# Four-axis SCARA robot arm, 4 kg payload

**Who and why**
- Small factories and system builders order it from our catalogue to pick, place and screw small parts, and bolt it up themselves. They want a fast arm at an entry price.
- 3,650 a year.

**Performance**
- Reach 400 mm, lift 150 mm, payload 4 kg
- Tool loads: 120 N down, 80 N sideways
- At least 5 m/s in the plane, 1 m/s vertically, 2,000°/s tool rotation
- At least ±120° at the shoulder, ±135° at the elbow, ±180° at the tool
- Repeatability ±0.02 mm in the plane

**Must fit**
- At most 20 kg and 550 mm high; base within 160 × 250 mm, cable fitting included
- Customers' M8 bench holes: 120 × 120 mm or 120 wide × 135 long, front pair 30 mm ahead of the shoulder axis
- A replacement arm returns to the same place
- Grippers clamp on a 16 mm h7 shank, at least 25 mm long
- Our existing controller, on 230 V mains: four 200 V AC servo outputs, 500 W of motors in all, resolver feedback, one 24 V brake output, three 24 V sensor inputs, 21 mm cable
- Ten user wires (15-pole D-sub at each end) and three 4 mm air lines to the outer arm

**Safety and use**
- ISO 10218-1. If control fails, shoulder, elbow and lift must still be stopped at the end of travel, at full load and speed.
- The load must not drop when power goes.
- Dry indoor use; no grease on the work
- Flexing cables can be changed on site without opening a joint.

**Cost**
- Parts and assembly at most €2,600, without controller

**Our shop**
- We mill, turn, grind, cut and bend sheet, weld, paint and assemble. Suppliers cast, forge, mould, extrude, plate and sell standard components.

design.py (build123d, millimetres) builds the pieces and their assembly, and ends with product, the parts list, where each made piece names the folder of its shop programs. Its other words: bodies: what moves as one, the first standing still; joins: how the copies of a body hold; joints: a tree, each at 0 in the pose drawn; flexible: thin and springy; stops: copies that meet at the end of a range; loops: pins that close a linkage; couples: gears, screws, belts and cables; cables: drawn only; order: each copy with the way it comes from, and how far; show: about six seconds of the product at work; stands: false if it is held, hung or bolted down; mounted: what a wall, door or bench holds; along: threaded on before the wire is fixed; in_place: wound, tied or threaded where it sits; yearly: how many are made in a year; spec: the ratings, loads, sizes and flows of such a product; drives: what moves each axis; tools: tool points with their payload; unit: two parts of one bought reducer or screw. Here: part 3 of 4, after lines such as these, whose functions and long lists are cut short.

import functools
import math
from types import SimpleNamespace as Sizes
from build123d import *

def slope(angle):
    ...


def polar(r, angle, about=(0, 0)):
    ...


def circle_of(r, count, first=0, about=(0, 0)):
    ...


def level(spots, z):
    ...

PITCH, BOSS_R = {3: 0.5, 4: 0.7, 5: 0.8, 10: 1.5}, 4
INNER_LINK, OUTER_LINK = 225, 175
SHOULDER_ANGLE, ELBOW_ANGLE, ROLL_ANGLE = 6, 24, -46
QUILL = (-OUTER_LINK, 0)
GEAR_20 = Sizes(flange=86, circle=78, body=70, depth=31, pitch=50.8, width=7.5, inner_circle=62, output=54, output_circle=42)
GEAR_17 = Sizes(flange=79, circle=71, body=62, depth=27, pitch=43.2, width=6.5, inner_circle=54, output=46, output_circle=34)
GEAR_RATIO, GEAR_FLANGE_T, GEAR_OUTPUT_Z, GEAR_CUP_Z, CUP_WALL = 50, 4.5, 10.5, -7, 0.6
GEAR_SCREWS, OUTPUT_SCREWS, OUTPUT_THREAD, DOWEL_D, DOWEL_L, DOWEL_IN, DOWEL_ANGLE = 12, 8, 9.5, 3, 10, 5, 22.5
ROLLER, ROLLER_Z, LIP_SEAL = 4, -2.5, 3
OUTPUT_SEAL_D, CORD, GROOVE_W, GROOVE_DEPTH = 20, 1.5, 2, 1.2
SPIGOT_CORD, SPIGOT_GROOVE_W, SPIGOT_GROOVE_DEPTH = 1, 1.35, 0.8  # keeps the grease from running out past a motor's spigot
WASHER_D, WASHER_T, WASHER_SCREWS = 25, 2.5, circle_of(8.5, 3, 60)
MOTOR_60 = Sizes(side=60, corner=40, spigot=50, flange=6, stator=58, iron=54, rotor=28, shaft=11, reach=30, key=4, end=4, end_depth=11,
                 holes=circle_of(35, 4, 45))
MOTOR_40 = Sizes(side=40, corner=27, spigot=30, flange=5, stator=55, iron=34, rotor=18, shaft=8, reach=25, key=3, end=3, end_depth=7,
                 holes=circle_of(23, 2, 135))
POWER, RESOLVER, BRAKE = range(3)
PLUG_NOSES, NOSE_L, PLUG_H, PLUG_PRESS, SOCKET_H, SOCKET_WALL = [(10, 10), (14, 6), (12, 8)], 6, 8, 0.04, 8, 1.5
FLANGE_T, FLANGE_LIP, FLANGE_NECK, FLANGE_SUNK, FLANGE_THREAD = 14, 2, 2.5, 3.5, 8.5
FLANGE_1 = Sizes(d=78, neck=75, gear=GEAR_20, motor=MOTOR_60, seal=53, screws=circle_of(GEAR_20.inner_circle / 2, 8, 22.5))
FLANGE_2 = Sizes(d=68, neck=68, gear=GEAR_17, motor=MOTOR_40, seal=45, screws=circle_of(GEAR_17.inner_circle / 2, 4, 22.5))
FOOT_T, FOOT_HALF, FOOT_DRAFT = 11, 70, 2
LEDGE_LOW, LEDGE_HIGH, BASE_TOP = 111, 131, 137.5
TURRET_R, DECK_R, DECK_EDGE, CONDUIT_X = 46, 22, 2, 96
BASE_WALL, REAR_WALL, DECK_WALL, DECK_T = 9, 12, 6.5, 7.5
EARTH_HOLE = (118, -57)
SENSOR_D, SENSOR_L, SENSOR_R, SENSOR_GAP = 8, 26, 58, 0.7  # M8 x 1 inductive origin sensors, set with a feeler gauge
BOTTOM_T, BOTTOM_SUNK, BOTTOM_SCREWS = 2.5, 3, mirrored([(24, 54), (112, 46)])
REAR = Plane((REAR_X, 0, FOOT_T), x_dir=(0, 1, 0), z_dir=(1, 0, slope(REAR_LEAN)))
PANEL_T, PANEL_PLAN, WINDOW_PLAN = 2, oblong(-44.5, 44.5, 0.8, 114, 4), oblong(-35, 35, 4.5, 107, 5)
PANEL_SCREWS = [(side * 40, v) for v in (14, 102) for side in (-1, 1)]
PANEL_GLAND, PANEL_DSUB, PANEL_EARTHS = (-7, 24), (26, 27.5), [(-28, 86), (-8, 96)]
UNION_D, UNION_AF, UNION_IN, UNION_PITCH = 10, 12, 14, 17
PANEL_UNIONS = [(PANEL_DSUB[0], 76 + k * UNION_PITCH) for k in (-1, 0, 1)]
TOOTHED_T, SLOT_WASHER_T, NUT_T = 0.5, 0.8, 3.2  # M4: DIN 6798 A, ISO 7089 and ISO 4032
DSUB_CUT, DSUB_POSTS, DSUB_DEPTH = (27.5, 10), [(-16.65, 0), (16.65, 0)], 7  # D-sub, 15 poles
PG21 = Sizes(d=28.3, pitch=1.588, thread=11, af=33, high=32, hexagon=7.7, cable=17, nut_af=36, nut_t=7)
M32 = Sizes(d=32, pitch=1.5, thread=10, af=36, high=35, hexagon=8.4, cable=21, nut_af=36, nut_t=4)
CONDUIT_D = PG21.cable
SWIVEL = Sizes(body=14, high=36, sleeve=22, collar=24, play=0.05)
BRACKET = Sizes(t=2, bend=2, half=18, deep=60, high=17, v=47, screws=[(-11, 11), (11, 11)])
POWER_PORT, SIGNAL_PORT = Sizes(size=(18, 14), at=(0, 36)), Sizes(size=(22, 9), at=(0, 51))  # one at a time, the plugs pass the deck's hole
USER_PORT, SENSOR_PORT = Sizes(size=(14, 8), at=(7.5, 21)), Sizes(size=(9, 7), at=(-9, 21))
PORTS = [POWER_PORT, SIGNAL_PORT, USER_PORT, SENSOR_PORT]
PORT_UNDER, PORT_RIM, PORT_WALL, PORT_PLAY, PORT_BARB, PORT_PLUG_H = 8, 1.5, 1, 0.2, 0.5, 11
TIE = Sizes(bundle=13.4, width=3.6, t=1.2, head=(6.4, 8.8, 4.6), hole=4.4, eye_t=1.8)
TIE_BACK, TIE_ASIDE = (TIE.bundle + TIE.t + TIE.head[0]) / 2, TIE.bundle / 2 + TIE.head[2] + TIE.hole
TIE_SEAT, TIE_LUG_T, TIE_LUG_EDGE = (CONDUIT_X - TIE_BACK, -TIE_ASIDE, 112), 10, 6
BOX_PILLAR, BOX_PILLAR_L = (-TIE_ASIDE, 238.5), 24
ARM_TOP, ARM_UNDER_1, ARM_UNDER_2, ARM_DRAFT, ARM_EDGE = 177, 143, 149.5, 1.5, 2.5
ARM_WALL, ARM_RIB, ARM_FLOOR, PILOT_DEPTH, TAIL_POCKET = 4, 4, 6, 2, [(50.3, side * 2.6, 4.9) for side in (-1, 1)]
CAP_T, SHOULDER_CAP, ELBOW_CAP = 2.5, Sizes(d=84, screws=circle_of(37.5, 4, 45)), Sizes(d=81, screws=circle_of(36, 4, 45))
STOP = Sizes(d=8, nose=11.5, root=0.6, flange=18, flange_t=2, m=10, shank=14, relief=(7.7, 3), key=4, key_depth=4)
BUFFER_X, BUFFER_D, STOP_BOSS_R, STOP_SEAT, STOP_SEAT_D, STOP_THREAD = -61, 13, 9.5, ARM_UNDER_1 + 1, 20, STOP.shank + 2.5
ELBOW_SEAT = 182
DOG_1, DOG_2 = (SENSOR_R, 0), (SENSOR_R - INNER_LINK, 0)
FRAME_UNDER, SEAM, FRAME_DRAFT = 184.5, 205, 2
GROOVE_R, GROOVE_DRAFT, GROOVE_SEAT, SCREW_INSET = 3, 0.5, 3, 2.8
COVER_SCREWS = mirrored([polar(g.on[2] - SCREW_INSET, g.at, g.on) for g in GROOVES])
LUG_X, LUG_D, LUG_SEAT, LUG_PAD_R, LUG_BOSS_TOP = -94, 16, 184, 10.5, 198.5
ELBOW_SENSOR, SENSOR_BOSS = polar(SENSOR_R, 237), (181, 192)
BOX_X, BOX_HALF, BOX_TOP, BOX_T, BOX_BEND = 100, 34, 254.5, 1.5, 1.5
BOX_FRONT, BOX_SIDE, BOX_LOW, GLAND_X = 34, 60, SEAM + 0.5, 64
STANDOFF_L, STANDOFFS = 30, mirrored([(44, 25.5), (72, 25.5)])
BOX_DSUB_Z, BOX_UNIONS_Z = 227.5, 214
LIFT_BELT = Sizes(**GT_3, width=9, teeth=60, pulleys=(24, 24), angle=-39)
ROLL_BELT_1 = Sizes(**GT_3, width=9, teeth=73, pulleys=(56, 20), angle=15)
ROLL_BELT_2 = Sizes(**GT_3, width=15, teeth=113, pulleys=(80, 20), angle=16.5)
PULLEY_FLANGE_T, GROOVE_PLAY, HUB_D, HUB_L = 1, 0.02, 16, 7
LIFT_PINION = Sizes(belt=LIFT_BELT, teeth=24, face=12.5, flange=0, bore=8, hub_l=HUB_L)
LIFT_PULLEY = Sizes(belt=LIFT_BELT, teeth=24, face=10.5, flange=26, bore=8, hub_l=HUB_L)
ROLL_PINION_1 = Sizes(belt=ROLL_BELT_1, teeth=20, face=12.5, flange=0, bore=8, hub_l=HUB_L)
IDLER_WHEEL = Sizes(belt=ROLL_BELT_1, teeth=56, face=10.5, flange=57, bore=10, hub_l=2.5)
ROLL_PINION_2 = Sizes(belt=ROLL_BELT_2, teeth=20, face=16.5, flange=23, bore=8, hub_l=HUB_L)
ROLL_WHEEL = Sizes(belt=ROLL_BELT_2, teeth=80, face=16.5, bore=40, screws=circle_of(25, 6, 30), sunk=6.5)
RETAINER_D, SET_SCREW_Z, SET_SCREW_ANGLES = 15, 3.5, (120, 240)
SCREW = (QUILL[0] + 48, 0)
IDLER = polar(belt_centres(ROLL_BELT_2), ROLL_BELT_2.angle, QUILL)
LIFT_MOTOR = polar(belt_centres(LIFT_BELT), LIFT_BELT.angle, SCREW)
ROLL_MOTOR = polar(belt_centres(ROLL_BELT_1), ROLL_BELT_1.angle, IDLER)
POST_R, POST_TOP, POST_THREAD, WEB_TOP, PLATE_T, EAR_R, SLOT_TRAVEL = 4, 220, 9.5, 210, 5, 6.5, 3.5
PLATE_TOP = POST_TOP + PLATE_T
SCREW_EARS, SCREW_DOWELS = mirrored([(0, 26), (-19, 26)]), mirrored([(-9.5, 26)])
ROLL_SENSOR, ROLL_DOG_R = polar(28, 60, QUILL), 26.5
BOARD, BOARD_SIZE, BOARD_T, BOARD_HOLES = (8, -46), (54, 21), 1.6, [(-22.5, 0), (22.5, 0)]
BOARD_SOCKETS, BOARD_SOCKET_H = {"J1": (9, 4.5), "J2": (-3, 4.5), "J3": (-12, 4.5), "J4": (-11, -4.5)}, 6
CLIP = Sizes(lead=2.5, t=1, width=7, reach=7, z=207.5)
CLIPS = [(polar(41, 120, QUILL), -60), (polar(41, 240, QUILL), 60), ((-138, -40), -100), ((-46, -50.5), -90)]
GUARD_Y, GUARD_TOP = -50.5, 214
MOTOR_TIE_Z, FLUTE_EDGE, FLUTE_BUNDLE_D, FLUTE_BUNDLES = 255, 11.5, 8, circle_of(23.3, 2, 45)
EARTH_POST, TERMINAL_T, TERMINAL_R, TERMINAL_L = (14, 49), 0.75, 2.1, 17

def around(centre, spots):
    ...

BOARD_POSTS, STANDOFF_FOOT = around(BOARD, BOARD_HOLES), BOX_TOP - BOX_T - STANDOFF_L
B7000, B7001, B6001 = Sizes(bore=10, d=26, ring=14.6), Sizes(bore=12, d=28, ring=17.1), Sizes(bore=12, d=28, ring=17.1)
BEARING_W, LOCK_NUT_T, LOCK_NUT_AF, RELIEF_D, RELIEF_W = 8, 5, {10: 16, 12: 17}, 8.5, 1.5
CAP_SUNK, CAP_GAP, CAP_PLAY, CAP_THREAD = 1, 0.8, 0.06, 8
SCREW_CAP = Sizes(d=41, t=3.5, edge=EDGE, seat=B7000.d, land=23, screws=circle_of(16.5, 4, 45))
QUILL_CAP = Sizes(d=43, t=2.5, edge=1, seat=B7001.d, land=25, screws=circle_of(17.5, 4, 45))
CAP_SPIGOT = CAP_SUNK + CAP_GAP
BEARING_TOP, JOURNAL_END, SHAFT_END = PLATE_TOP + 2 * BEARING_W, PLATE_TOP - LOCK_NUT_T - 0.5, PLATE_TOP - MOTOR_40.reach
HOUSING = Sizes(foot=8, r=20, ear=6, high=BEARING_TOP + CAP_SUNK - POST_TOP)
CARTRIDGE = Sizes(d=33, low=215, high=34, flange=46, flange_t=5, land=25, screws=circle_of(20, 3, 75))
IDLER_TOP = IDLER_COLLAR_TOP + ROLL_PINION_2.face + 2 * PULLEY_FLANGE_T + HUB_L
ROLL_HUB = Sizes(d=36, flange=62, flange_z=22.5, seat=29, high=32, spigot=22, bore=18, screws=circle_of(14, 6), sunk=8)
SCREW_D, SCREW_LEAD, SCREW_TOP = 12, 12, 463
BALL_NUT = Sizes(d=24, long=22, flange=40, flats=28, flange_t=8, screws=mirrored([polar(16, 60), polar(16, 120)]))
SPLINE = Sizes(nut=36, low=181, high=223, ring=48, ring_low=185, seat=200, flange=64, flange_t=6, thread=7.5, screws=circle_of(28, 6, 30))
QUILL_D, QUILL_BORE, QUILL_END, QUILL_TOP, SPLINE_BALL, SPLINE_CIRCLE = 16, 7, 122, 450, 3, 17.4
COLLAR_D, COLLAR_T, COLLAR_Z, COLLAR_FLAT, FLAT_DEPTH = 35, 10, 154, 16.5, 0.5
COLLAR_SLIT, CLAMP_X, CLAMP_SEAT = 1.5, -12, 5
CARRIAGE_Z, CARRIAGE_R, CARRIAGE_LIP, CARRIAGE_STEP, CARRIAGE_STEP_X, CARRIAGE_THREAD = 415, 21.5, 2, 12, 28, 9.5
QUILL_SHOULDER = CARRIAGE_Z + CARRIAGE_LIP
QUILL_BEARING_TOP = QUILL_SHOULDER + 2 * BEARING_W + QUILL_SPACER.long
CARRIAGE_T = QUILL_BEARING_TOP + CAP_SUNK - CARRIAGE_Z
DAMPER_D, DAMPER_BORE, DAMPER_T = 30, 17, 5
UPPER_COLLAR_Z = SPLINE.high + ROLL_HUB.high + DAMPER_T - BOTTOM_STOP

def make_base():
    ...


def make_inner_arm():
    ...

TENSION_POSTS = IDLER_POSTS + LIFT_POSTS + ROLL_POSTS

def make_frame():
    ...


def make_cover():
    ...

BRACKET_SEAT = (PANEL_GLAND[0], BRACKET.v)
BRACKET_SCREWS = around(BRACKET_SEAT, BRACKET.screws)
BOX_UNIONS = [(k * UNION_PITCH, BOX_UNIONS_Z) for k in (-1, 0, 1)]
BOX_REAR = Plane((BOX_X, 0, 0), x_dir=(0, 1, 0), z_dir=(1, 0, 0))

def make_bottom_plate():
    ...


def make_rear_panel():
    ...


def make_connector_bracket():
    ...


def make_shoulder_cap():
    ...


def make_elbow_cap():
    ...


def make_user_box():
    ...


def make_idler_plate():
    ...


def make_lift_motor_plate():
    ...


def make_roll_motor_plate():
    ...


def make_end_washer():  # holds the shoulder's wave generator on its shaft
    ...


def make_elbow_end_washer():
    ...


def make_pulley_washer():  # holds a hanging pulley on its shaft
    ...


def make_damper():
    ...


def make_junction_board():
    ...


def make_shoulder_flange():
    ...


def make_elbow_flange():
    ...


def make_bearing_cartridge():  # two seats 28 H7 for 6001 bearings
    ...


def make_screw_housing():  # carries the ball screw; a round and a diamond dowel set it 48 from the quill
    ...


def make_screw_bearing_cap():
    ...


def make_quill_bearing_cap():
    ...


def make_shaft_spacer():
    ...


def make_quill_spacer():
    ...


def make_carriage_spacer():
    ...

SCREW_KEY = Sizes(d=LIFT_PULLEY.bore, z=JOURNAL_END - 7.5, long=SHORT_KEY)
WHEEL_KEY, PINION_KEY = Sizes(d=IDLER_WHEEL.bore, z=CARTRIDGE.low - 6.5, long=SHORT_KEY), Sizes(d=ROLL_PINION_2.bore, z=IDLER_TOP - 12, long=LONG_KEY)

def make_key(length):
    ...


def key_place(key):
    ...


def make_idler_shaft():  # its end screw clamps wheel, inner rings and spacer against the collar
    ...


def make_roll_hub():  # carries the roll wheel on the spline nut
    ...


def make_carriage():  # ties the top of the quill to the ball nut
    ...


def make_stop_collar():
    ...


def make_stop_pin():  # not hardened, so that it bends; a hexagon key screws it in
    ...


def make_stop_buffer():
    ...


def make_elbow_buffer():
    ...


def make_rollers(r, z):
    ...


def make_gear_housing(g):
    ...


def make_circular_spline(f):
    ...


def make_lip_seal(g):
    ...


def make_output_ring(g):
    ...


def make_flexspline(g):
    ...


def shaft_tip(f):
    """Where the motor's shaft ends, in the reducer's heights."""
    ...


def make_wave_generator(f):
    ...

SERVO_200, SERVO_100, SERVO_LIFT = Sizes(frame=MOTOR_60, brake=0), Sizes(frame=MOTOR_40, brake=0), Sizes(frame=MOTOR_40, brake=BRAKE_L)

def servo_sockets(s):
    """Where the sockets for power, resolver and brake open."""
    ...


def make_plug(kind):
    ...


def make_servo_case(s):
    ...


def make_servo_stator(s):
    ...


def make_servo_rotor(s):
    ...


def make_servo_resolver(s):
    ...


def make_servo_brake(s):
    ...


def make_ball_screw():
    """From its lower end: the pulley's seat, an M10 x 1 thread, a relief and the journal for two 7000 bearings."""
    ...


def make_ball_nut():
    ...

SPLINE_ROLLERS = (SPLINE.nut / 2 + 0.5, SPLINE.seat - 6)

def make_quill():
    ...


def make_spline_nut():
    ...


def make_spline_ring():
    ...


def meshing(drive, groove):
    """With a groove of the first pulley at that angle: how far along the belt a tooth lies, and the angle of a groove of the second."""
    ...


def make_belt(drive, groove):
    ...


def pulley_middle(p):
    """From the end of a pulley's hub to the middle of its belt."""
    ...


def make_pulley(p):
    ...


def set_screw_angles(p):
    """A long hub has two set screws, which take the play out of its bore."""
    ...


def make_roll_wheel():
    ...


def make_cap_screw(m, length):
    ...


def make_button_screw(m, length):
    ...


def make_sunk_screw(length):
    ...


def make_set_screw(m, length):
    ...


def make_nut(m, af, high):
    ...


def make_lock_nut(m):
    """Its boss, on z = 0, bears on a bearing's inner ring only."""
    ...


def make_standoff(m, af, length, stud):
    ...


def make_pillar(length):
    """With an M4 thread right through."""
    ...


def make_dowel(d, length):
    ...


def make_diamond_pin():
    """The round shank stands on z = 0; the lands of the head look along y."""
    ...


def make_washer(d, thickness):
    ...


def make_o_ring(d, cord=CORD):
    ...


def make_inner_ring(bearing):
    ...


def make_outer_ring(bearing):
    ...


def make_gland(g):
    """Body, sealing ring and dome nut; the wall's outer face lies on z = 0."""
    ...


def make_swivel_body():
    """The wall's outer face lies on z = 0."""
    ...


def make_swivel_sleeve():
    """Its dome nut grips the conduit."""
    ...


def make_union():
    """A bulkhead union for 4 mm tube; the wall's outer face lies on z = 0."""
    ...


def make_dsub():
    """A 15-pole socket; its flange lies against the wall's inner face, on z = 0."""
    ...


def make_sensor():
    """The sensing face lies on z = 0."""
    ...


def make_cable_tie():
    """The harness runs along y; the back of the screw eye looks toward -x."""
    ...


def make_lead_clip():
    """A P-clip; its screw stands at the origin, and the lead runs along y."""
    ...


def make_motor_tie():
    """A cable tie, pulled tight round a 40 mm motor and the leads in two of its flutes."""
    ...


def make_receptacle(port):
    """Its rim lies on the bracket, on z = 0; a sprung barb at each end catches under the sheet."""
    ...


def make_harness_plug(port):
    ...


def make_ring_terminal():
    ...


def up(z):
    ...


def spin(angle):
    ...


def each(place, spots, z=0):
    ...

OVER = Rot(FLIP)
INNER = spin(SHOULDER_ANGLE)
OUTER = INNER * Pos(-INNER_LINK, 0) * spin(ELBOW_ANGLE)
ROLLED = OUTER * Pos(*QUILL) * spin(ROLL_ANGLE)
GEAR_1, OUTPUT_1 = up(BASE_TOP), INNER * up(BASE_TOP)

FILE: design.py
GEAR_2, OUTPUT_2 = OUTER * up(ELBOW_SEAT) * OVER * spin(180), INNER * Pos(-INNER_LINK, 0, ELBOW_SEAT) * OVER
SEAT_1, SEAT_2 = GEAR_1 * up(-GEAR_20.depth), GEAR_2 * up(-GEAR_17.depth)
MOTOR_1, MOTOR_2 = SEAT_1 * up(-FLANGE_T), SEAT_2 * up(-FLANGE_T)
MOTOR_3, MOTOR_4 = (OUTER * Pos(*spot, PLATE_TOP) * OVER for spot in (LIFT_MOTOR, ROLL_MOTOR))
TIP_1, TIP_2 = GEAR_1 * up(shaft_tip(FLANGE_1)), GEAR_2 * up(shaft_tip(FLANGE_2))
CAP_1, CAP_2 = INNER * up(ARM_TOP - CAP_T), INNER * Pos(-INNER_LINK, 0, ARM_UNDER_2 + CAP_T) * OVER
PANEL, BOX = REAR.location, OUTER * BOX_REAR.offset(-BOX_T).location
CARRIAGE = OUTER * Pos(*QUILL, CARRIAGE_Z)
COLLAR_1, COLLAR_2 = ROLLED * up(COLLAR_Z), ROLLED * up(UPPER_COLLAR_Z)
CLAMP_SCREW, COLLAR_SET_SCREW = Pos(CLAMP_X, CLAMP_SEAT, COLLAR_T / 2) * Rot(-90, 0, 0), Pos(0, FLAT_DEPTH - QUILL_D / 2 - 8, COLLAR_T / 2) * Rot(90, 0, 0)
DOG_H, ROLL_DOG_H = 2.2, 1.65
SENSOR_1 = Pos(*DOG_1, ARM_UNDER_1 - DOG_H - SENSOR_GAP)
SENSOR_2 = OUTER * Pos(*ELBOW_SENSOR, ARM_TOP + DOG_H + SENSOR_GAP) * OVER
SENSOR_4 = OUTER * Pos(*ROLL_SENSOR, SPLINE.high + ROLL_HUB.flange_z - ROLL_DOG_H - SENSOR_GAP)
SERVOS = [(MOTOR_1, SERVO_200), (MOTOR_2, SERVO_100), (MOTOR_3, SERVO_LIFT), (MOTOR_4, SERVO_100)]
# Each earth lead has a stud of its own: washer and nut fix the stud, a second washer and nut the lug
EARTH_STUDS, EARTH_STACK = [at * OVER for at in each(PANEL, PANEL_EARTHS)], (0, TOOTHED_T + NUT_T + TERMINAL_T)
EARTH_LEAD, EARTH_LINK = (stud * up(TOOTHED_T + NUT_T) * spin(90) for stud in EARTH_STUDS)
EARTH_FRAME = OUTER * Pos(*EARTH_POST, POST_TOP)
SHELF = PANEL * Pos(*BRACKET_SEAT) * Rot(-90, 0, 0)
POWER_SEAT, SIGNAL_SEAT, USER_SEAT, SENSOR_SEAT = (SHELF * Pos(*port.at, BRACKET.t) for port in PORTS)
BASE_DSUB, PILLAR = PANEL * Pos(*PANEL_DSUB) * spin(90), BOX * Pos(*BOX_PILLAR) * OVER
TIES = [Plane(TIE_SEAT, x_dir=(0, 1, 0), z_dir=(1, 0, 0)).location, PILLAR * up(BOX_PILLAR_L)]
TIE_LOOP = Plane((TIE_ASIDE, 0, TIE_BACK), x_dir=(0, 0, 1), z_dir=(1, 0, 0)).location
CLIP_SEATS, SWIVEL_SEAT = [OUTER * Pos(*spot, CLIP.z) * spin(way) for spot, way in CLIPS], OUTER * Pos(GLAND_X, 0, BOX_TOP)
STOP_1, STOP_2 = INNER * Pos(BUFFER_X, 0, STOP_SEAT) * OVER, OUTER * Pos(LUG_X, 0, LUG_SEAT) * OVER

# Each pulley is turned so that its grooves take the belt's teeth
IDLER_TURN = meshing(ROLL_BELT_2, ROLL_ANGLE)[1]
ROLL_TURN, LIFT_TURN = meshing(ROLL_BELT_1, IDLER_TURN)[1], meshing(LIFT_BELT, 0)[1]
SCREW_AXIS, IDLER_AXIS = OUTER * Pos(*SCREW), OUTER * Pos(*IDLER) * spin(IDLER_TURN)
LIFT_AXIS, ROLL_AXIS = OUTER * Pos(*LIFT_MOTOR) * spin(LIFT_TURN), OUTER * Pos(*ROLL_MOTOR) * spin(ROLL_TURN)
HUBS = [LIFT_AXIS * up(JOURNAL_END), SCREW_AXIS * up(JOURNAL_END), ROLL_AXIS * up(JOURNAL_END), IDLER_AXIS * up(IDLER_TOP)]
HUB_SCREWS = [hub * spin(a) * Pos(HUB_D / 2, 0, -SET_SCREW_Z) * Rot(0, 90, 0) for hub in HUBS for a in SET_SCREW_ANGLES]
SHAFT_ENDS = [axis * up(SHAFT_END) * OVER for axis in (LIFT_AXIS, SCREW_AXIS, ROLL_AXIS, IDLER_AXIS)]
SCREW_PAIR, IDLER_PAIR = (PLATE_TOP, BEARING_TOP - BEARING_W), (CARTRIDGE.low, CARTRIDGE.low + CARTRIDGE.high - BEARING_W)
QUILL_PAIR, WHEEL_SEAT, NUT_SEAT = (QUILL_SHOULDER, QUILL_BEARING_TOP - BEARING_W), SPLINE.high + ROLL_HUB.seat, CARRIAGE_Z + CARRIAGE_STEP

if __name__ == "__main__":
    m3x8, m3x10, m3x12, m3x16 = (make_cap_screw(3, length) for length in (8, 10, 12, 16))
    m4x10, m4x12, m4x14, m4x16 = (make_cap_screw(4, length) for length in (10, 12, 14, 16))
    button, small_button, sunk, m4_nut = make_button_screw(4, 8), make_button_screw(3, 8), make_sunk_screw(8), make_nut(4, 7, NUT_T)
    sensor, sensor_nut, terminal, hub_screw = make_sensor(), make_nut(SENSOR_D, 13, 4), make_ring_terminal(), make_set_screw(4, 4)

    union, union_nut, dsub, jack_post = make_union(), make_nut(UNION_D, UNION_AF, 3), make_dsub(), make_standoff(3, 5, 5, 6)
    stop_pin, tie, standoff = make_stop_pin(), make_cable_tie(), make_standoff(4, 7, STANDOFF_L, 8)
    collar, damper, dowel, pulley_washer = make_stop_collar(), make_damper(), make_dowel(DOWEL_D, DOWEL_L), make_pulley_washer()
    toothed, slot_washer, power_plug, resolver_plug = make_washer(8, TOOTHED_T), make_washer(9, SLOT_WASHER_T), make_plug(POWER), make_plug(RESOLVER)
    cap_button, lead_clip, diamond_pin = make_button_screw(3, 10), make_lead_clip(), make_diamond_pin()
    assembly = Compound(children=[
        make_base(),  # Base-1
        up(BOTTOM_SUNK - BOTTOM_T) * make_bottom_plate(),  # Bottom plate-1
        *[at * OVER * sunk for at in each(up(BOTTOM_SUNK - BOTTOM_T), BOTTOM_SCREWS)],  # Bottom screw
        Pos(*EARTH_HOLE, FOOT_T) * toothed,  # Foot earth washer-1
        Pos(*EARTH_HOLE, FOOT_T + TOOTHED_T) * button,  # Foot earth screw-1
        PANEL * make_rear_panel(),  # Rear panel-1
        *[at * toothed for at in each(PANEL, [*PANEL_SCREWS, *PANEL_EARTHS, *BRACKET_SCREWS], PANEL_T)],  # Panel washer
        *[at * button for at in each(PANEL, PANEL_SCREWS, PANEL_T + TOOTHED_T)],  # Panel screw
        PANEL * Pos(*PANEL_GLAND, PANEL_T) * spin(15) * make_gland(M32),  # Robot cable gland-1
        PANEL * Pos(*PANEL_GLAND) * OVER * make_nut(M32.d, M32.nut_af, M32.nut_t),  # Robot cable gland nut-1
        *[at * union for at in each(PANEL, PANEL_UNIONS, PANEL_T)],  # Base union
        *[at * OVER * union_nut for at in each(PANEL, PANEL_UNIONS)],  # Base union nut
        BASE_DSUB * dsub,  # Base user socket-1
        *[at * jack_post for at in each(BASE_DSUB, DSUB_POSTS, PANEL_T)],  # Base jack post
        *[at * make_button_screw(4, 12) for at in each(PANEL, PANEL_EARTHS, PANEL_T + TOOTHED_T)],  # Earth stud
        *[stud * up(z) * toothed for z in EARTH_STACK for stud in EARTH_STUDS],  # Earth washer
        *[stud * up(z + TOOTHED_T) * m4_nut for z in EARTH_STACK for stud in EARTH_STUDS],  # Earth nut
        EARTH_LEAD * terminal,  # Earth terminal-1
        EARTH_LINK * terminal,  # Earth terminal-2
        SHELF * make_connector_bracket(),  # Connector bracket-1
        *[at * make_button_screw(4, 10) for at in each(PANEL, BRACKET_SCREWS, PANEL_T + TOOTHED_T)],  # Bracket screw
        *[at * OVER * m4_nut for at in each(PANEL, BRACKET_SCREWS, -BRACKET.t)],  # Bracket nut
        POWER_SEAT * make_receptacle(POWER_PORT),  # Power receptacle-1
        SIGNAL_SEAT * make_receptacle(SIGNAL_PORT),  # Signal receptacle-1
        POWER_SEAT * up(PORT_RIM) * make_harness_plug(POWER_PORT),  # Harness power plug-1
        SIGNAL_SEAT * up(PORT_RIM) * make_harness_plug(SIGNAL_PORT),  # Harness signal plug-1
        USER_SEAT * make_receptacle(USER_PORT),  # User receptacle-1
        SENSOR_SEAT * make_receptacle(SENSOR_PORT),  # Sensor receptacle-1
        USER_SEAT * up(PORT_RIM) * make_harness_plug(USER_PORT),  # Harness user plug-1
        SENSOR_SEAT * up(PORT_RIM) * make_harness_plug(SENSOR_PORT),  # Sensor plug-1
        *[at * TIE_LOOP * tie for at in TIES],  # Cable tie
        *[at * up(TIE.eye_t) * button for at in TIES],  # Tie screw
        Pos(CONDUIT_X, 0, BASE_TOP) * spin(-16) * make_gland(PG21),  # Conduit gland-1
        SENSOR_1 * sensor,  # Origin sensor-1
        Pos(*DOG_1, BASE_TOP - DECK_T) * OVER * sensor_nut,  # Sensor nut-1

        GEAR_1 * make_gear_housing(GEAR_20),  # Shoulder reducer housing-1
        GEAR_1 * make_circular_spline(FLANGE_1),  # Shoulder circular spline-1
        GEAR_1 * make_rollers(GEAR_20.output / 2 + 0.5, ROLLER_Z),  # Shoulder crossed rollers-1
        GEAR_1 * make_lip_seal(GEAR_20),  # Shoulder lip seal-1
        OUTPUT_1 * make_output_ring(GEAR_20),  # Shoulder output ring-1
        OUTPUT_1 * make_flexspline(GEAR_20),  # Shoulder flexspline-1
        GEAR_1 * make_wave_generator(FLANGE_1),  # Shoulder wave generator-1
        *[at * m3x12 for at in each(GEAR_1, circle_of(GEAR_20.circle / 2, GEAR_SCREWS), GEAR_FLANGE_T)],  # Shoulder ring screw
        SEAT_1 * make_shoulder_flange(),  # Shoulder flange-1
        SEAT_1 * up(-GROOVE_DEPTH / 2) * make_o_ring(FLANGE_1.seal),  # Shoulder flange seal-1
        *[at * m3x16 for at in each(MOTOR_1 * OVER, FLANGE_1.screws, -FLANGE_SUNK)],  # Shoulder flange screw
        MOTOR_1 * up(SPIGOT_GROOVE_DEPTH / 2) * make_o_ring(MOTOR_60.spigot, SPIGOT_CORD),  # Shoulder motor seal-1
        MOTOR_1 * make_servo_case(SERVO_200),  # Shoulder motor case-1
        MOTOR_1 * make_servo_stator(SERVO_200),  # Shoulder stator-1
        MOTOR_1 * make_servo_rotor(SERVO_200),  # Shoulder rotor-1
        MOTOR_1 * make_servo_resolver(SERVO_200),  # Shoulder resolver-1
        *[at * OVER * m4x12 for at in each(MOTOR_1, MOTOR_60.holes, -MOTOR_60.flange)],  # Shoulder motor screw
        *[motor * servo_sockets(s)[POWER] * power_plug for motor, s in SERVOS],  # Power plug
        *[motor * servo_sockets(s)[RESOLVER] * resolver_plug for motor, s in SERVOS],  # Resolver plug
        TIP_1 * make_end_washer(),  # End washer-1
        TIP_1 * up(WASHER_T) * m4x12,  # Shaft screw-1
        *[at * m3x10 for at in each(TIP_1, WASHER_SCREWS, WASHER_T)],  # Shoulder washer screw

        INNER * make_inner_arm(),  # Inner arm-1
        OUTPUT_1 * up(GEAR_OUTPUT_Z - GROOVE_DEPTH / 2) * make_o_ring(OUTPUT_SEAL_D),  # Output seal-1
        OUTPUT_2 * up(GEAR_OUTPUT_Z - GROOVE_DEPTH / 2) * make_o_ring(OUTPUT_SEAL_D),  # Output seal-2
        OUTPUT_1 * spin(DOWEL_ANGLE) * Pos(GEAR_20.output_circle / 2, 0, GEAR_OUTPUT_Z + ARM_FLOOR) * OVER * diamond_pin,  # Dowel-1
        OUTPUT_2 * spin(DOWEL_ANGLE) * Pos(GEAR_17.output_circle / 2, 0, GEAR_OUTPUT_Z + ARM_FLOOR) * OVER * diamond_pin,  # Dowel-2
        *[at * m4x14 for at in each(OUTPUT_1, circle_of(GEAR_20.output_circle / 2, OUTPUT_SCREWS), GEAR_OUTPUT_Z + ARM_FLOOR)],  # Shoulder output screw
        *[at * m4x14 for at in each(OUTPUT_2, circle_of(GEAR_17.output_circle / 2, OUTPUT_SCREWS), GEAR_OUTPUT_Z + ARM_FLOOR)],  # Elbow output screw
        CAP_1 * make_shoulder_cap(),  # Shoulder cap-1
        CAP_2 * make_elbow_cap(),  # Elbow cap-1
        *[at * sunk for at in each(CAP_1, SHOULDER_CAP.screws, CAP_T)],  # Shoulder cap screw
        *[at * sunk for at in each(CAP_2, ELBOW_CAP.screws, CAP_T)],  # Elbow cap screw
        STOP_1 * stop_pin,  # Stop pin-1
        STOP_1 * up(STOP.flange_t) * make_stop_buffer(),  # Stop buffer-1
        INNER * Pos(*DOG_1, ARM_UNDER_1) * OVER * button,  # Origin dog-1
        INNER * Pos(*DOG_2, ARM_TOP) * button,  # Origin dog-2

        OUTER * make_frame(),  # Frame-1
        STOP_2 * stop_pin,  # Stop pin-2
        STOP_2 * up(STOP.flange_t) * make_elbow_buffer(),  # Elbow buffer-1
        GEAR_2 * make_gear_housing(GEAR_17),  # Elbow reducer housing-1
        GEAR_2 * make_circular_spline(FLANGE_2),  # Elbow circular spline-1
        GEAR_2 * make_rollers(GEAR_17.output / 2 + 0.5, ROLLER_Z),  # Elbow crossed rollers-1
        GEAR_2 * make_lip_seal(GEAR_17),  # Elbow lip seal-1
        OUTPUT_2 * make_output_ring(GEAR_17),  # Elbow output ring-1
        OUTPUT_2 * make_flexspline(GEAR_17),  # Elbow flexspline-1
        GEAR_2 * make_wave_generator(FLANGE_2),  # Elbow wave generator-1
        *[at * m3x12 for at in each(GEAR_2, circle_of(GEAR_17.circle / 2, GEAR_SCREWS), GEAR_FLANGE_T)],  # Elbow ring screw
        SEAT_2 * make_elbow_flange(),  # Elbow flange-1
        SEAT_2 * up(-GROOVE_DEPTH / 2) * make_o_ring(FLANGE_2.seal),  # Elbow flange seal-1
        *[at * OVER * m3x16 for at in each(MOTOR_2, FLANGE_2.screws, FLANGE_SUNK)],  # Elbow flange screw
        MOTOR_2 * up(SPIGOT_GROOVE_DEPTH / 2) * make_o_ring(MOTOR_40.spigot, SPIGOT_CORD),  # Elbow motor seal-1
        MOTOR_2 * make_servo_case(SERVO_100),  # Elbow motor case-1
        MOTOR_2 * make_servo_stator(SERVO_100),  # Elbow stator-1
        MOTOR_2 * make_servo_rotor(SERVO_100),  # Elbow rotor-1
        MOTOR_2 * make_servo_resolver(SERVO_100),  # Elbow resolver-1
        *[at * OVER * m4x12 for at in each(MOTOR_2, MOTOR_40.holes, -MOTOR_40.flange)],  # Elbow motor screw
        TIP_2 * make_elbow_end_washer(),  # Elbow end washer-1
        TIP_2 * up(WASHER_T) * m3x8,  # Elbow shaft screw-1
        *[at * m3x10 for at in each(TIP_2, WASHER_SCREWS, WASHER_T)],  # Elbow washer screw
        SENSOR_2 * sensor,  # Origin sensor-2
        OUTER * Pos(*ELBOW_SENSOR, SENSOR_BOSS[1]) * sensor_nut,  # Sensor nut-2

        ROLLED * make_quill(),  # Quill-1
        ROLLED * make_spline_nut(),  # Spline nut-1
        OUTER * Pos(*QUILL) * make_spline_ring(),  # Spline flange-1
        OUTER * Pos(*QUILL) * make_rollers(*SPLINE_ROLLERS),  # Spline rollers-1
        *[at * m4x12 for at in each(OUTER, around(QUILL, SPLINE.screws), SPLINE.seat + SPLINE.flange_t)],  # Spline screw
        ROLLED * up(SPLINE.high) * make_roll_hub(),  # Roll hub-1
        *[at * make_cap_screw(3, 30) for at in each(ROLLED, ROLL_HUB.screws, SPLINE.high + ROLL_HUB.high - ROLL_HUB.sunk)],  # Roll hub screw
        ROLLED * up(WHEEL_SEAT) * make_roll_wheel(),  # Roll wheel-1
        *[at * m3x16 for at in each(ROLLED, ROLL_WHEEL.screws, WHEEL_SEAT + ROLL_WHEEL.face - ROLL_WHEEL.sunk)],  # Wheel screw
        ROLLED * Pos(ROLL_DOG_R, 0, SPLINE.high + ROLL_HUB.flange_z) * OVER * make_button_screw(3, 6),  # Roll dog-1
        ROLLED * up(SPLINE.low - DAMPER_T) * damper,  # Damper-1
        ROLLED * up(SPLINE.high + ROLL_HUB.high) * damper,  # Damper-2
        COLLAR_1 * collar,  # Stop collar-1
        COLLAR_2 * collar,  # Stop collar-2
        *[at * CLAMP_SCREW * m4x12 for at in (COLLAR_1, COLLAR_2)],  # Clamp screw
        *[at * COLLAR_SET_SCREW * make_set_screw(5, 8) for at in (COLLAR_1, COLLAR_2)],  # Collar set screw
        CARRIAGE * make_carriage(),  # Carriage-1
        *[ROLLED * up(z) * make_inner_ring(B7001) for z in QUILL_PAIR],  # Quill bearing inner ring
        *[ROLLED * up(z) * make_outer_ring(B7001) for z in QUILL_PAIR],  # Quill bearing outer ring
        ROLLED * up(QUILL_SHOULDER + BEARING_W) * make_quill_spacer(),  # Quill spacer-1
        CARRIAGE * up(CARRIAGE_LIP + BEARING_W) * make_carriage_spacer(),  # Carriage spacer-1
        CARRIAGE * up(CARRIAGE_T - CAP_SUNK) * make_quill_bearing_cap(),  # Quill bearing cap-1
        *[at * cap_button for at in each(CARRIAGE, QUILL_CAP.screws, CARRIAGE_T + CAP_GAP + QUILL_CAP.t)],  # Carriage cap screw
        ROLLED * up(QUILL_BEARING_TOP) * make_lock_nut(B7001.bore),  # Quill lock nut-1
        SCREW_AXIS * up(NUT_SEAT) * make_ball_nut(),  # Ball nut-1
        *[at * OVER * m4x16 for at in each(SCREW_AXIS, BALL_NUT.screws, NUT_SEAT - BALL_NUT.flange_t)],  # Ball nut screw

        SCREW_AXIS * make_ball_screw(),  # Ball screw-1
        SCREW_AXIS * up(POST_TOP) * make_screw_housing(),  # Screw housing-1
        SCREW_AXIS * Pos(*SCREW_DOWELS[0], POST_TOP - DOWEL_IN) * dowel,  # Housing dowel-1
        SCREW_AXIS * Pos(*SCREW_DOWELS[1], POST_TOP - DOWEL_IN) * spin(90) * diamond_pin,  # Dowel-3
        *[at * m4x16 for at in each(SCREW_AXIS, SCREW_EARS, POST_TOP + HOUSING.foot)],  # Support screw
        *[SCREW_AXIS * up(z) * make_inner_ring(B7000) for z in SCREW_PAIR],  # Screw bearing inner ring
        *[SCREW_AXIS * up(z) * make_outer_ring(B7000) for z in SCREW_PAIR],  # Screw bearing outer ring
        SCREW_AXIS * up(BEARING_TOP) * make_screw_bearing_cap(),  # Screw bearing cap-1
        *[at * cap_button for at in each(SCREW_AXIS, SCREW_CAP.screws, BEARING_TOP + CAP_SPIGOT + SCREW_CAP.t)],  # Housing cap screw
        SCREW_AXIS * up(PLATE_TOP) * OVER * make_lock_nut(B7000.bore),  # Lock nut-1
        SENSOR_4 * sensor,  # Origin sensor-3
        OUTER * Pos(*ROLL_SENSOR, POST_TOP + HOUSING.foot) * sensor_nut,  # Sensor nut-3
        OUTER * Pos(*LIFT_MOTOR, POST_TOP) * make_lift_motor_plate(),  # Lift motor plate-1
        MOTOR_3 * make_servo_case(SERVO_LIFT),  # Lift motor case-1
        MOTOR_3 * make_servo_stator(SERVO_LIFT),  # Lift stator-1
        LIFT_AXIS * up(PLATE_TOP) * OVER * make_servo_rotor(SERVO_LIFT),  # Lift rotor-1
        MOTOR_3 * make_servo_brake(SERVO_LIFT),  # Lift brake-1
        MOTOR_3 * make_servo_resolver(SERVO_LIFT),  # Lift resolver-1
        *[at * OVER * m4x10 for at in each(MOTOR_3, MOTOR_40.holes, -MOTOR_40.flange)],  # Lift motor screw
        MOTOR_3 * servo_sockets(SERVO_LIFT)[BRAKE] * make_plug(BRAKE),  # Brake plug-1
        HUBS[0] * make_pulley(LIFT_PINION),  # Lift motor pulley-1
        HUBS[1] * make_pulley(LIFT_PULLEY),  # Lift pulley-1
        SCREW_AXIS * key_place(SCREW_KEY) * make_key(SCREW_KEY.long),  # Short key-1
        SCREW_AXIS * up(JOURNAL_END - pulley_middle(LIFT_PULLEY)) * spin(LIFT_BELT.angle) * make_belt(LIFT_BELT, 0),  # Lift belt-1

        IDLER_AXIS * make_idler_shaft(),  # Idler shaft-1
        OUTER * Pos(*IDLER, POST_TOP) * make_idler_plate(),  # Idler plate-1
        OUTER * Pos(*IDLER, CARTRIDGE.low) * make_bearing_cartridge(),  # Bearing cartridge-1
        *[at * m3x10 for at in each(OUTER, around(IDLER, CARTRIDGE.screws), PLATE_TOP + CARTRIDGE.flange_t)],  # Idler cartridge screw
        *[IDLER_AXIS * up(z) * make_inner_ring(B6001) for z in IDLER_PAIR],  # Idler bearing inner ring
        *[IDLER_AXIS * up(z) * make_outer_ring(B6001) for z in IDLER_PAIR],  # Idler bearing outer ring
        IDLER_AXIS * up(CARTRIDGE.low + BEARING_W) * make_shaft_spacer(),  # Shaft spacer-1
        IDLER_AXIS * key_place(WHEEL_KEY) * make_key(WHEEL_KEY.long),  # Short key-2
        IDLER_AXIS * key_place(PINION_KEY) * make_key(PINION_KEY.long),  # Long key-1
        OUTER * Pos(*ROLL_MOTOR, POST_TOP) * make_roll_motor_plate(),  # Roll motor plate-1
        *[at * slot_washer for at in each(OUTER, TENSION_POSTS, PLATE_TOP)],  # Tension washer
        *[at * m4x12 for at in each(OUTER, TENSION_POSTS, PLATE_TOP + SLOT_WASHER_T)],  # Tension screw
        MOTOR_4 * make_servo_case(SERVO_100),  # Roll motor case-1
        MOTOR_4 * make_servo_stator(SERVO_100),  # Roll stator-1
        ROLL_AXIS * up(PLATE_TOP) * OVER * make_servo_rotor(SERVO_100),  # Roll rotor-1
        MOTOR_4 * make_servo_resolver(SERVO_100),  # Roll resolver-1
        *[at * OVER * m4x10 for at in each(MOTOR_4, MOTOR_40.holes, -MOTOR_40.flange)],  # Roll motor screw
        HUBS[2] * make_pulley(ROLL_PINION_1),  # Roll motor pulley-1
        IDLER_AXIS * up(CARTRIDGE.low) * make_pulley(IDLER_WHEEL),  # Idler wheel-1
        HUBS[3] * make_pulley(ROLL_PINION_2),  # Idler pulley-1
        *[at * pulley_washer for at in SHAFT_ENDS],  # Pulley washer
        *[at * up(WASHER_T) * small_button for at in SHAFT_ENDS],  # Pulley screw
        *[at * hub_screw for at in HUB_SCREWS],  # Hub set screw
        OUTER * Pos(*IDLER, JOURNAL_END - pulley_middle(ROLL_PINION_1)) * spin(ROLL_BELT_1.angle) * make_belt(ROLL_BELT_1, IDLER_TURN),  # First roll belt-1
        OUTER * Pos(*QUILL, IDLER_TOP - pulley_middle(ROLL_PINION_2)) * spin(ROLL_BELT_2.angle) * make_belt(ROLL_BELT_2, ROLL_ANGLE),  # Second roll belt-1

        OUTER * Pos(*BOARD, POST_TOP) * make_junction_board(),  # Junction board-1
        *[at * m3x8 for at in each(OUTER, BOARD_POSTS, POST_TOP + BOARD_T)],  # Board screw
        *[at * lead_clip for at in CLIP_SEATS],  # Lead clip
        *[at * up(2 * CLIP.t) * m3x8 for at in CLIP_SEATS],  # Clip screw
        OUTER * up(MOTOR_TIE_Z) * make_motor_tie(),  # Motor tie-1
        EARTH_FRAME * terminal,  # Earth terminal-3
        EARTH_FRAME * up(TERMINAL_T) * toothed,  # Frame earth washer-1
        EARTH_FRAME * up(TERMINAL_T + TOOTHED_T) * button,  # Frame earth screw-1
        *[at * standoff for at in each(OUTER, STANDOFFS, STANDOFF_FOOT)],  # Standoff
        OUTER * make_user_box(),  # User box-1
        *[at * toothed for at in each(OUTER, STANDOFFS, BOX_TOP)],  # Box washer
        *[at * button for at in each(OUTER, STANDOFFS, BOX_TOP + TOOTHED_T)],  # Box screw
        SWIVEL_SEAT * make_swivel_body(),  # Conduit swivel body-1
        SWIVEL_SEAT * make_swivel_sleeve(),  # Conduit swivel sleeve-1
        OUTER * Pos(GLAND_X, 0, BOX_TOP - BOX_T) * OVER * make_nut(PG21.d, PG21.nut_af, PG21.nut_t),  # Conduit gland nut-1
        PILLAR * make_pillar(BOX_PILLAR_L),  # Box pillar-1
        BOX * Pos(*BOX_PILLAR, BOX_T) * toothed,  # Box washer-5
        BOX * Pos(*BOX_PILLAR, BOX_T + TOOTHED_T) * button,  # Box screw-5
        *[at * spin(30) * union for at in each(BOX, BOX_UNIONS, BOX_T)],  # Arm union
        *[at * spin(30) * OVER * union_nut for at in each(BOX, BOX_UNIONS)],  # Arm union nut
        BOX * Pos(0, BOX_DSUB_Z) * dsub,  # Arm user socket-1
        *[at * jack_post for at in each(BOX, around((0, BOX_DSUB_Z), DSUB_POSTS), BOX_T)],  # Arm jack post
        OUTER * make_cover(),  # Cover-1
        *[at * m3x10 for at in each(OUTER, COVER_SCREWS, SEAM + GROOVE_SEAT)],  # Cover screw
    ])


# ================================================================ harness


def point(place, x=0, y=0, z=0):
    return (place * Pos(x, y, z)).position


def heading(place, x=0, y=0, z=1):
    return list(point(place, x, y, z) - point(place))


def run(body, corners, d):
    """A cable's way on one body: straight lengths from corner to corner, with bends of a little over three diameters."""
    corners = [Vector(c) for c in corners]
    ways = [(b - a).normalized() for a, b in zip(corners, corners[1:])]
    marks = [(corners[0], ways[0])]
    for corner, a, b in zip(corners[1:], ways, ways[1:]):
        reach = 3.1 * d * slope(a.get_angle(b) / 2)
        marks += [(corner - a * reach, a), (corner + b * reach, b)]
    return [[body, list(p), list(w)] for p, w in [*marks, (corners[-1], ways[-1])]]


def arm(*corners):
    return [point(OUTER, *c) for c in corners]


# The conduit's arch: the body that it follows, share of the span, height, and lean from upright.
ARCH = [("base", 0, BASE_TOP + PG21.high, 0), ("base", 0.008, 271, 3), ("inner arm", 0.163, 394, 35), ("inner arm", 0.648, 471, 92),
        ("inner arm", 0.934, 427, 149), ("outer arm", 1, 345, 180), ("outer arm", 1, BOX_TOP + SWIVEL.high, 180)]
ARCH_FOOT, ARCH_SPAN = Vector(CONDUIT_X, 0), point(OUTER, GLAND_X) - Vector(CONDUIT_X, 0)


def arch(r=0, angle=0):
    """The way through the conduit at that place in its bore; the bundle makes half a turn on the way."""
    ahead, marks = ARCH_SPAN.normalized(), []
    side, skew = ahead.cross(Vector(0, 0, 1)), math.degrees(math.atan2(-ahead.Y, -ahead.X))
    for body, share, z, lean in ARCH:
        c, s = polar(1, lean)
        u, v = polar(r, angle - skew + (180 - SHOULDER_ANGLE - ELBOW_ANGLE + 2 * skew) * lean / 180)
        marks.append([body, list(ARCH_FOOT + ARCH_SPAN * share + Vector(0, 0, z + u * s) - ahead * (u * c) + side * v), list(ahead * s + Vector(0, 0, c))])
    return marks


def entry(u, v, depth):
    """In through the robot cable's gland, at that place in its bore."""
    return [point(PANEL, PANEL_GLAND[0] + u, PANEL_GLAND[1] + v, z) for z in (PANEL_T + M32.high, -depth)]


def riser(d, lane, start, rise, drop, end, finish="black rubber"):
    """A cable from its start into its lane at the height rise, through both ties and the conduit, down to the height drop in the user box, and on."""
    x, y = polar(*lane)
    marks = arch(*lane)
    below = [*start, (CONDUIT_X + x, y, rise), marks[0][1]]
    above = [marks[-1][1], point(OUTER, GLAND_X + x, -y, drop), *end]
    return {"d": d, "finish": finish, "through": run("base", below, d) + marks[1:-1] + run("outer arm", above, d)}


def outer_lane(d, angle):
    """A place on the outside of the bundle."""
    return (TIE.bundle - d) / 2, angle


def outer_riser(d, angle, *way):
    return riser(d, outer_lane(d, angle), *way)


def lead(body, d, corners, finish="black rubber"):
    return {"d": d, "finish": finish, "through": run(body, corners, d)}


def into(motor, servo, k, straight):
    return [point(motor * servo_sockets(servo)[k], z=PLUG_H + s) for s in (straight, 0)]


def onto_board(socket, straight):
    return [point(OUTER * Pos(*BOARD), *BOARD_SOCKETS[socket], POST_TOP + BOARD_T + BOARD_SOCKET_H + s) for s in (straight, 0)]


def onto_terminal(place, straight):
    return [point(place, TERMINAL_L + s, 0, TERMINAL_R) for s in (straight, 0)]


def feed(d, port, seat, u, v):
    """One of the robot cable's leads, from its place in the gland to the back of a receptacle."""
    return lead("base", d, [*entry(port.at[0] + u, v, port.at[1]), point(seat, u, 0, -BRACKET.t - PORT_UNDER)])

def off_plug(seat, u, straight):
    return [point(seat, u, 0, PORT_RIM + PORT_PLUG_H + s) for s in (0, straight)]


def off_union(wall, spot, thickness, straight):
    return [point(wall, *spot, thickness - UNION_IN - s) for s in (0, straight)]


def flute(k, angle, *heights):
    """Up through the tie on the elbow's motor, at that place in one of its two bundles."""
    return [(*polar(FLUTE_LANE_R, angle, FLUTE_BUNDLES[k]), z) for z in heights]


def clipped(k, way, straight=5.5):
    return [point(CLIP_SEATS[k], CLIP.reach, side * way * straight, CLIP.t + CLIP.lead / 2) for side in (-1, 1)]


# Inside the robot the leads have no jackets: each is a twist of fine-stranded, thin-walled ETFE cores for robots, rated for 360 degrees of twist a metre.
# Power: 4 x 0.3 mm2, 1.1 each. Resolver: three pairs of 0.08 mm2, 0.7 each, in one screen. Board: 6 x 0.2 mm2, 0.9 each. User: 10 of the same.
# With the earth core and the three air tubes they make a greased bundle of 13.4, which fills 54 % of the conduit's bore and twists freely in it:
# by 261 degrees at most, over the 730 mm from tie to tie
POWER_D, RESOLVER_D, BOARD_D, USER_D, EARTH_D, AIR_D, THIN_D = 2.7, 3, 2.7, 3.6, 1.8, 4, CLIP.lead
FLUTE_LANE_R, EARTH_FINISH = 2.5, "#7fae2a plastic"
POWER_WAYS, SIGNAL_WAYS = (-5, 0, 5), (-5.25, -1.75, 1.75, 5.25)
HARNESS = [
    # The conduit is a smooth urethane hose with a bore of 15 and a steel helix in its wall, which keeps it round down to R 50 and in the glands' grip.
    {"d": CONDUIT_D, "finish": "black plastic", "through": arch()},
    lead("base", M32.cable, entry(0, 0, M32.thread)),
    # What stays on the rear panel
    lead("base", EARTH_D, [*entry(-7.5, -4.5, 12), (110, -19, 34), (115, -28, 58), *onto_terminal(EARTH_LEAD, 6)], EARTH_FINISH),
    *(feed(POWER_D, POWER_PORT, POWER_SEAT, u, 3) for u in POWER_WAYS), *(feed(RESOLVER_D, SIGNAL_PORT, SIGNAL_SEAT, u, -1) for u in SIGNAL_WAYS[:3]),
    feed(BOARD_D, SIGNAL_PORT, SIGNAL_SEAT, SIGNAL_WAYS[3], -1), feed(THIN_D, SENSOR_PORT, SENSOR_SEAT, 0, 0),
    lead("base", USER_D, [point(BASE_DSUB, z=-DSUB_DEPTH), point(BASE_DSUB, z=-USER_PORT.at[1]),
                          *(point(USER_SEAT, z=z) for z in (PANEL_DSUB[1] - BRACKET.v - BRACKET.t, -BRACKET.t - PORT_UNDER))]),
    # Each lead from the rear panel to the casting has a loop of 100 mm, so that the panel comes 80 out with all its plugs in
    lead("base", POWER_D, [*entry(3, -8, 10), (38, 28, 13), (40, 47, 25), (55, 37, 35), *into(MOTOR_1, SERVO_200, POWER, 23)]),
    lead("base", RESOLVER_D, [*entry(-1, -8.5, 66), (48, -22, 16), (91, -33, 8), (90, -11, 15), *into(MOTOR_1, SERVO_200, RESOLVER, 35)]),
    lead("base", THIN_D, [*(point(SENSOR_1, z=-SENSOR_L - s) for s in (0, 8)), (61, 24, 55), (71, 29, 51), (106, 15, 90),
                          *off_plug(SENSOR_SEAT, 0, 8)[::-1]]),
    riser(POWER_D, (2.4, 120), [*off_plug(POWER_SEAT, POWER_WAYS[1], 21), (76, 1, 105), (55, 24, 107), (59, 36, 90)], 97, 226,
          [*arm((12, -23, 232), (-13, -24, 234), *flute(1, 117, 246, 264), (-46, -18, 270)), *into(MOTOR_2, SERVO_100, POWER, 8)]),
    riser(RESOLVER_D, (2.1, 210), [*off_plug(SIGNAL_SEAT, SIGNAL_WAYS[1], 16), (61, -24, 106), (60, -43, 90), (86, -23, 66)], 98, 224,
          [*arm((13, -27, 227), (-14, -26, 240), *flute(1, 45, 247, 264), (-43, -13, 279)), *into(MOTOR_2, SERVO_100, RESOLVER, 13)]),
    outer_riser(POWER_D, 119, [*off_plug(POWER_SEAT, POWER_WAYS[2], 2), (68, -7, 112), (47, 26, 100), (61, 29, 92)], 101, 228,
                [*arm((11, -30, 230), (-20, -31, 238), *flute(1, 261, 249, 260), (-20, -21, 265)), *into(MOTOR_3, SERVO_LIFT, POWER, 3)]),
    outer_riser(RESOLVER_D, 152, [*off_plug(SIGNAL_SEAT, SIGNAL_WAYS[2], 12), (32, 22, 90), (39, 38, 75), (51, 32, 79)], 104, 226,
                [*arm((46, -3, 228), (-12, -36, 240), *flute(1, 189, 241, 259), (-23, -19, 273)), *into(MOTOR_3, SERVO_LIFT, RESOLVER, 7)]),
    outer_riser(POWER_D, 220, [*off_plug(POWER_SEAT, POWER_WAYS[0], 5), (77, -18, 83), (37, -40, 103), (37, -22, 108)], 100, 225,
                [*arm((41, 11, 232), *flute(0, 135, 248, 260), (14, 22, 266)), *into(MOTOR_4, SERVO_100, POWER, 5)]),
    outer_riser(RESOLVER_D, 187, [*off_plug(SIGNAL_SEAT, SIGNAL_WAYS[0], 6), (44, -6, 117), (38, 11, 114), (53, 20, 92)], 100, 225,
                [*arm((43, 7, 229), *flute(0, 315, 248, 261), (12, 25, 277)), *into(MOTOR_4, SERVO_100, RESOLVER, 6)]),
    outer_riser(BOARD_D, 88, [*off_plug(SIGNAL_SEAT, SIGNAL_WAYS[3], 8), (55, 18, 115), (53, 37, 120), (79, 36, 89)], 101, 229,
                [*arm((56, -11, 228), (38, -21, 233)), *onto_board("J1", 10)]),
    riser(EARTH_D, (1, 0), [*onto_terminal(EARTH_LINK, 8)[::-1], (103, 26, 48), (92, 23, 53), (95, 1, 86)], 102, 231,
          [*arm((55, 22, 226)), *onto_terminal(EARTH_FRAME, 3)], EARTH_FINISH),
    outer_riser(USER_D, 0, [*off_plug(USER_SEAT, 0, 4), (91, 23, 108), (73, 39, 105), (75, 24, 80)], 90, 223,
                [point(BOX, 0, BOX_DSUB_Z, -DSUB_DEPTH - s) for s in (6, 0)]),
    outer_riser(AIR_D, 48, [*off_union(PANEL, PANEL_UNIONS[2], PANEL_T, 47), (58, 17, 84), (70, 8, 76), (94, 4, 93)], 99, 222,
                off_union(BOX, BOX_UNIONS[0], BOX_T, 6)[::-1]),
    outer_riser(AIR_D, 260, [*off_union(PANEL, PANEL_UNIONS[1], PANEL_T, 5), (88, 23, 81), (56, 0, 64), (58, -24, 66)], 103, 233,
                off_union(BOX, BOX_UNIONS[2], BOX_T, 7)[::-1]),
    outer_riser(AIR_D, 312, [*off_union(PANEL, PANEL_UNIONS[0], PANEL_T, 3), (55, 32, 61), (48, 18, 65), (51, 7, 69)], 92, 234,
                off_union(BOX, BOX_UNIONS[1], BOX_T, 11)[::-1]),
    lead("outer arm", THIN_D, [*onto_board("J2", 3)[::-1], *arm((-1, -39, 239), (-12, -27, 244), *flute(1, 333, 247, 260), (-21, -22, 273)),
                               *into(MOTOR_3, SERVO_LIFT, BRAKE, 4)]),
    lead("outer arm", THIN_D, [*(point(SENSOR_2, z=-SENSOR_L - s) for s in (0, 23)), *onto_board("J3", 12)]),
    lead("outer arm", THIN_D, [point(SENSOR_4, z=-SENSOR_L), *arm(*level([ROLL_SENSOR, polar(37, 82, QUILL)], CLIP.z + 1)), *clipped(0, -1),
                               *arm(*level([polar(37, a, QUILL) for a in (160, 200)], CLIP.z + 2)), *clipped(1, -1),
                               *arm((*polar(39, 280, QUILL), CLIP.z + 2)), *clipped(2, 1), *arm((LIFT_MOTOR[0] - 10, GUARD_Y - 4.5, CLIP.z + 2)),
                               *clipped(3, 1, 7.5), *arm((-15, -52, 235)), *onto_board("J4", 10)]),
]

# ================================================================ product


def copies(name, count):
    return [f"{name}-{k + 1}" for k in range(count)]


def one(*names):
    return [f"{name}-1" for name in names]


def made(name, material, finish, taps=()):
    return {name: {"folder": name.lower().replace(" ", "_"), "material": material, "finish": finish, **({"threads": list(taps)} if taps else {})}}


def standard(size, *names, **more):
    return {name: {"bought": size, **more} for name in names}


def thread(d, start, end, pitch=None, male=False):
    return {"male": male, "d": d, "pitch": pitch or PITCH[d], "from": list(start), "to": list(end)}


def threads(d, spots, z0, z1, pitch=None, male=False):
    return [thread(d, (*spot, z0), (*spot, z1), pitch, male) for spot in spots]


def part(sold_as, material, finish, grams, taps=()):
    return {"bought": sold_as, "material": material, "finish": finish, "grams": grams, **({"threads": list(taps)} if taps else {})}


def reducer(joint, f, sold_as, grams):
    g = f.gear
    parts = [("reducer housing", "alloy steel", "blackened steel", ()),
             ("circular spline", "ductile iron", "grey steel", threads(3, f.screws, -g.depth, g.width - g.depth)),
             ("crossed rollers", "bearing steel", "bright steel", ()), ("lip seal", "rubber NBR", "black rubber", ()),
             ("output ring", "bearing steel", "blackened steel",
              threads(4, circle_of(g.output_circle / 2, OUTPUT_SCREWS), GEAR_OUTPUT_Z, GEAR_OUTPUT_Z - OUTPUT_THREAD)),
             ("flexspline", "alloy steel", "bright steel", ()),
             ("wave generator", "bearing steel", "bright steel", threads(3, WASHER_SCREWS, shaft_tip(f), shaft_tip(f) - 9))]
    return {f"{joint} {name}": part(sold_as, material, finish, weight, taps) for (name, material, finish, taps), weight in zip(parts, grams)}


def servo(joint, s, sold_as, grams):
    end = threads(s.frame.end, CENTRE, s.frame.reach, s.frame.reach - s.frame.end_depth)
    parts = [("motor case", "aluminium", "black paint", ()), ("stator", "electrical steel and copper", "copper", ()), ("rotor", "steel", "bright steel", end),
             ("resolver", "aluminium and steel", "dark grey paint", ()), ("brake", "steel", "blackened steel", ())]
    return {f"{joint} {name}": part(sold_as, material, finish, weight, taps) for (name, material, finish, taps), weight in zip(parts, grams)}


def gland_thread(g, male):
    return threads(g.d, CENTRE, 0, -g.thread if male else g.nut_t, g.pitch, male)


def pulley(p, grams):
    sold_as = f"{'flanged ' * bool(p.flange)}belt pulley 3GT, {p.belt.pitch} mm pitch, {p.teeth} grooves, {p.belt.width} wide, {p.bore} mm bore with keyway"
    return part(sold_as, "aluminium 6061", "aluminium", grams,
                [thread(4, (*polar(p.bore / 2, a), -SET_SCREW_Z), (*polar(HUB_D / 2, a), -SET_SCREW_Z)) for a in set_screw_angles(p)])


def belt(drive, grams):
    sold_as = f"timing belt 3GT, {drive.pitch} mm pitch, {drive.width} wide, endless, {drive.teeth * drive.pitch} long, {drive.teeth} teeth"
    return {**part(sold_as, "rubber", "black rubber", grams), "flexible": True}


def angular_pair(name, number, b, grams):
    sold_as = f"angular contact ball bearing {number}, {b.bore} x {b.d} x {BEARING_W}, 30 degrees, sealed, of a preloaded back-to-back pair"
    return {f"{name} bearing {side} ring": part(sold_as, "bearing steel", "bright steel", weight) for side, weight in zip(("inner", "outer"), grams)}


def hinge(name, on, moves, place, z, **more):
    return {"name": name, "type": "hinge", "on": on, "moves": moves, "at": list(point(place, z=z)), "axis": [0, 0, 1], **more}


def put(names, way=None, travel=60):
    return {"put": [names] if isinstance(names, str) else names, **({"from": list(way), "travel": travel} if way else {})}


def group(name, *steps):
    return {"group": name, "steps": list(steps)}


def hub_screws(k):
    return [put(f"Hub set screw-{2 * k + j + 1}", heading(HUB_SCREWS[2 * k + j]), 30) for j in (0, 1)]


def retainer(k):
    return [put(f"Pulley washer-{k + 1}", BELOW), put(f"Pulley screw-{k + 1}", BELOW)]


def hub_parts(k):
    return [f"Hub set screw-{2 * k + 1}", f"Hub set screw-{2 * k + 2}", f"Pulley washer-{k + 1}", f"Pulley screw-{k + 1}"]


def bearing(name, k):
    return [f"{name} bearing inner ring-{k}", f"{name} bearing outer ring-{k}"]


def gear_unit(joint):
    return one(*(f"{joint} {name}" for name in ("reducer housing", "circular spline", "crossed rollers", "lip seal", "output ring", "flexspline")))


def motor_unit(joint):
    return one(*(f"{joint} {name}" for name in ("motor case", "stator", "rotor", "resolver")))


def collar_steps(k, way):
    place = (COLLAR_1, COLLAR_2)[k - 1]
    return [put(f"Stop collar-{k}", way), put(f"Collar set screw-{k}", heading(place * COLLAR_SET_SCREW)),
            put(f"Clamp screw-{k}", heading(place * CLAMP_SCREW))]


def user_ports(name, place):
    out, inward = heading(place), heading(place, z=-1)
    return [put(copies(f"{name} union", 3), out), put(copies(f"{name} union nut", 3), inward, 90), put(f"{name} user socket-1", inward, 90),
            put(copies(f"{name} jack post", 2), out)]


def plug_in(k, *more):
    motor = SERVOS[k - 1][0]
    return {"put": [f"Power plug-{k}", f"Resolver plug-{k}", *more],
            "path": [heading(motor, 8, 0, 0), list(Vector(heading(motor, 12, 0, 0)) + Vector(0, 0, 5)), [0, 0, 220]]}


CENTRE, ABOVE, BELOW = [(0, 0)], (0, 0, 1), (0, 0, -1)
BALL_SCREW = f"ball screw and nut {SCREW_D} x {SCREW_LEAD}, ground, thread 220 long, end machined"
BALL_SPLINE = f"rotary ball spline {QUILL_D} mm, hollow shaft with machined ends, nut with flanged support bearing"
SWIVEL_FITTING = f"swivel gland PG21 for {CONDUIT_D} mm conduit, nylon, turning on a ball race"
STEEL_PLATE, ALLOY = "mild steel S235", "aluminium 6061-T6"
MOTORS, OUTSIDE, INSIDE = ("Shoulder", "Elbow", "Lift", "Roll"), heading(PANEL), heading(PANEL, z=-1)
RECEPTACLES = one("Power receptacle", "Signal receptacle", "User receptacle", "Sensor receptacle")
BRACKET_PLUGS = one("Harness power plug", "Harness signal plug", "Harness user plug", "Sensor plug")
HOUSING_DOWELS = ["Housing dowel-1", "Dowel-3"]
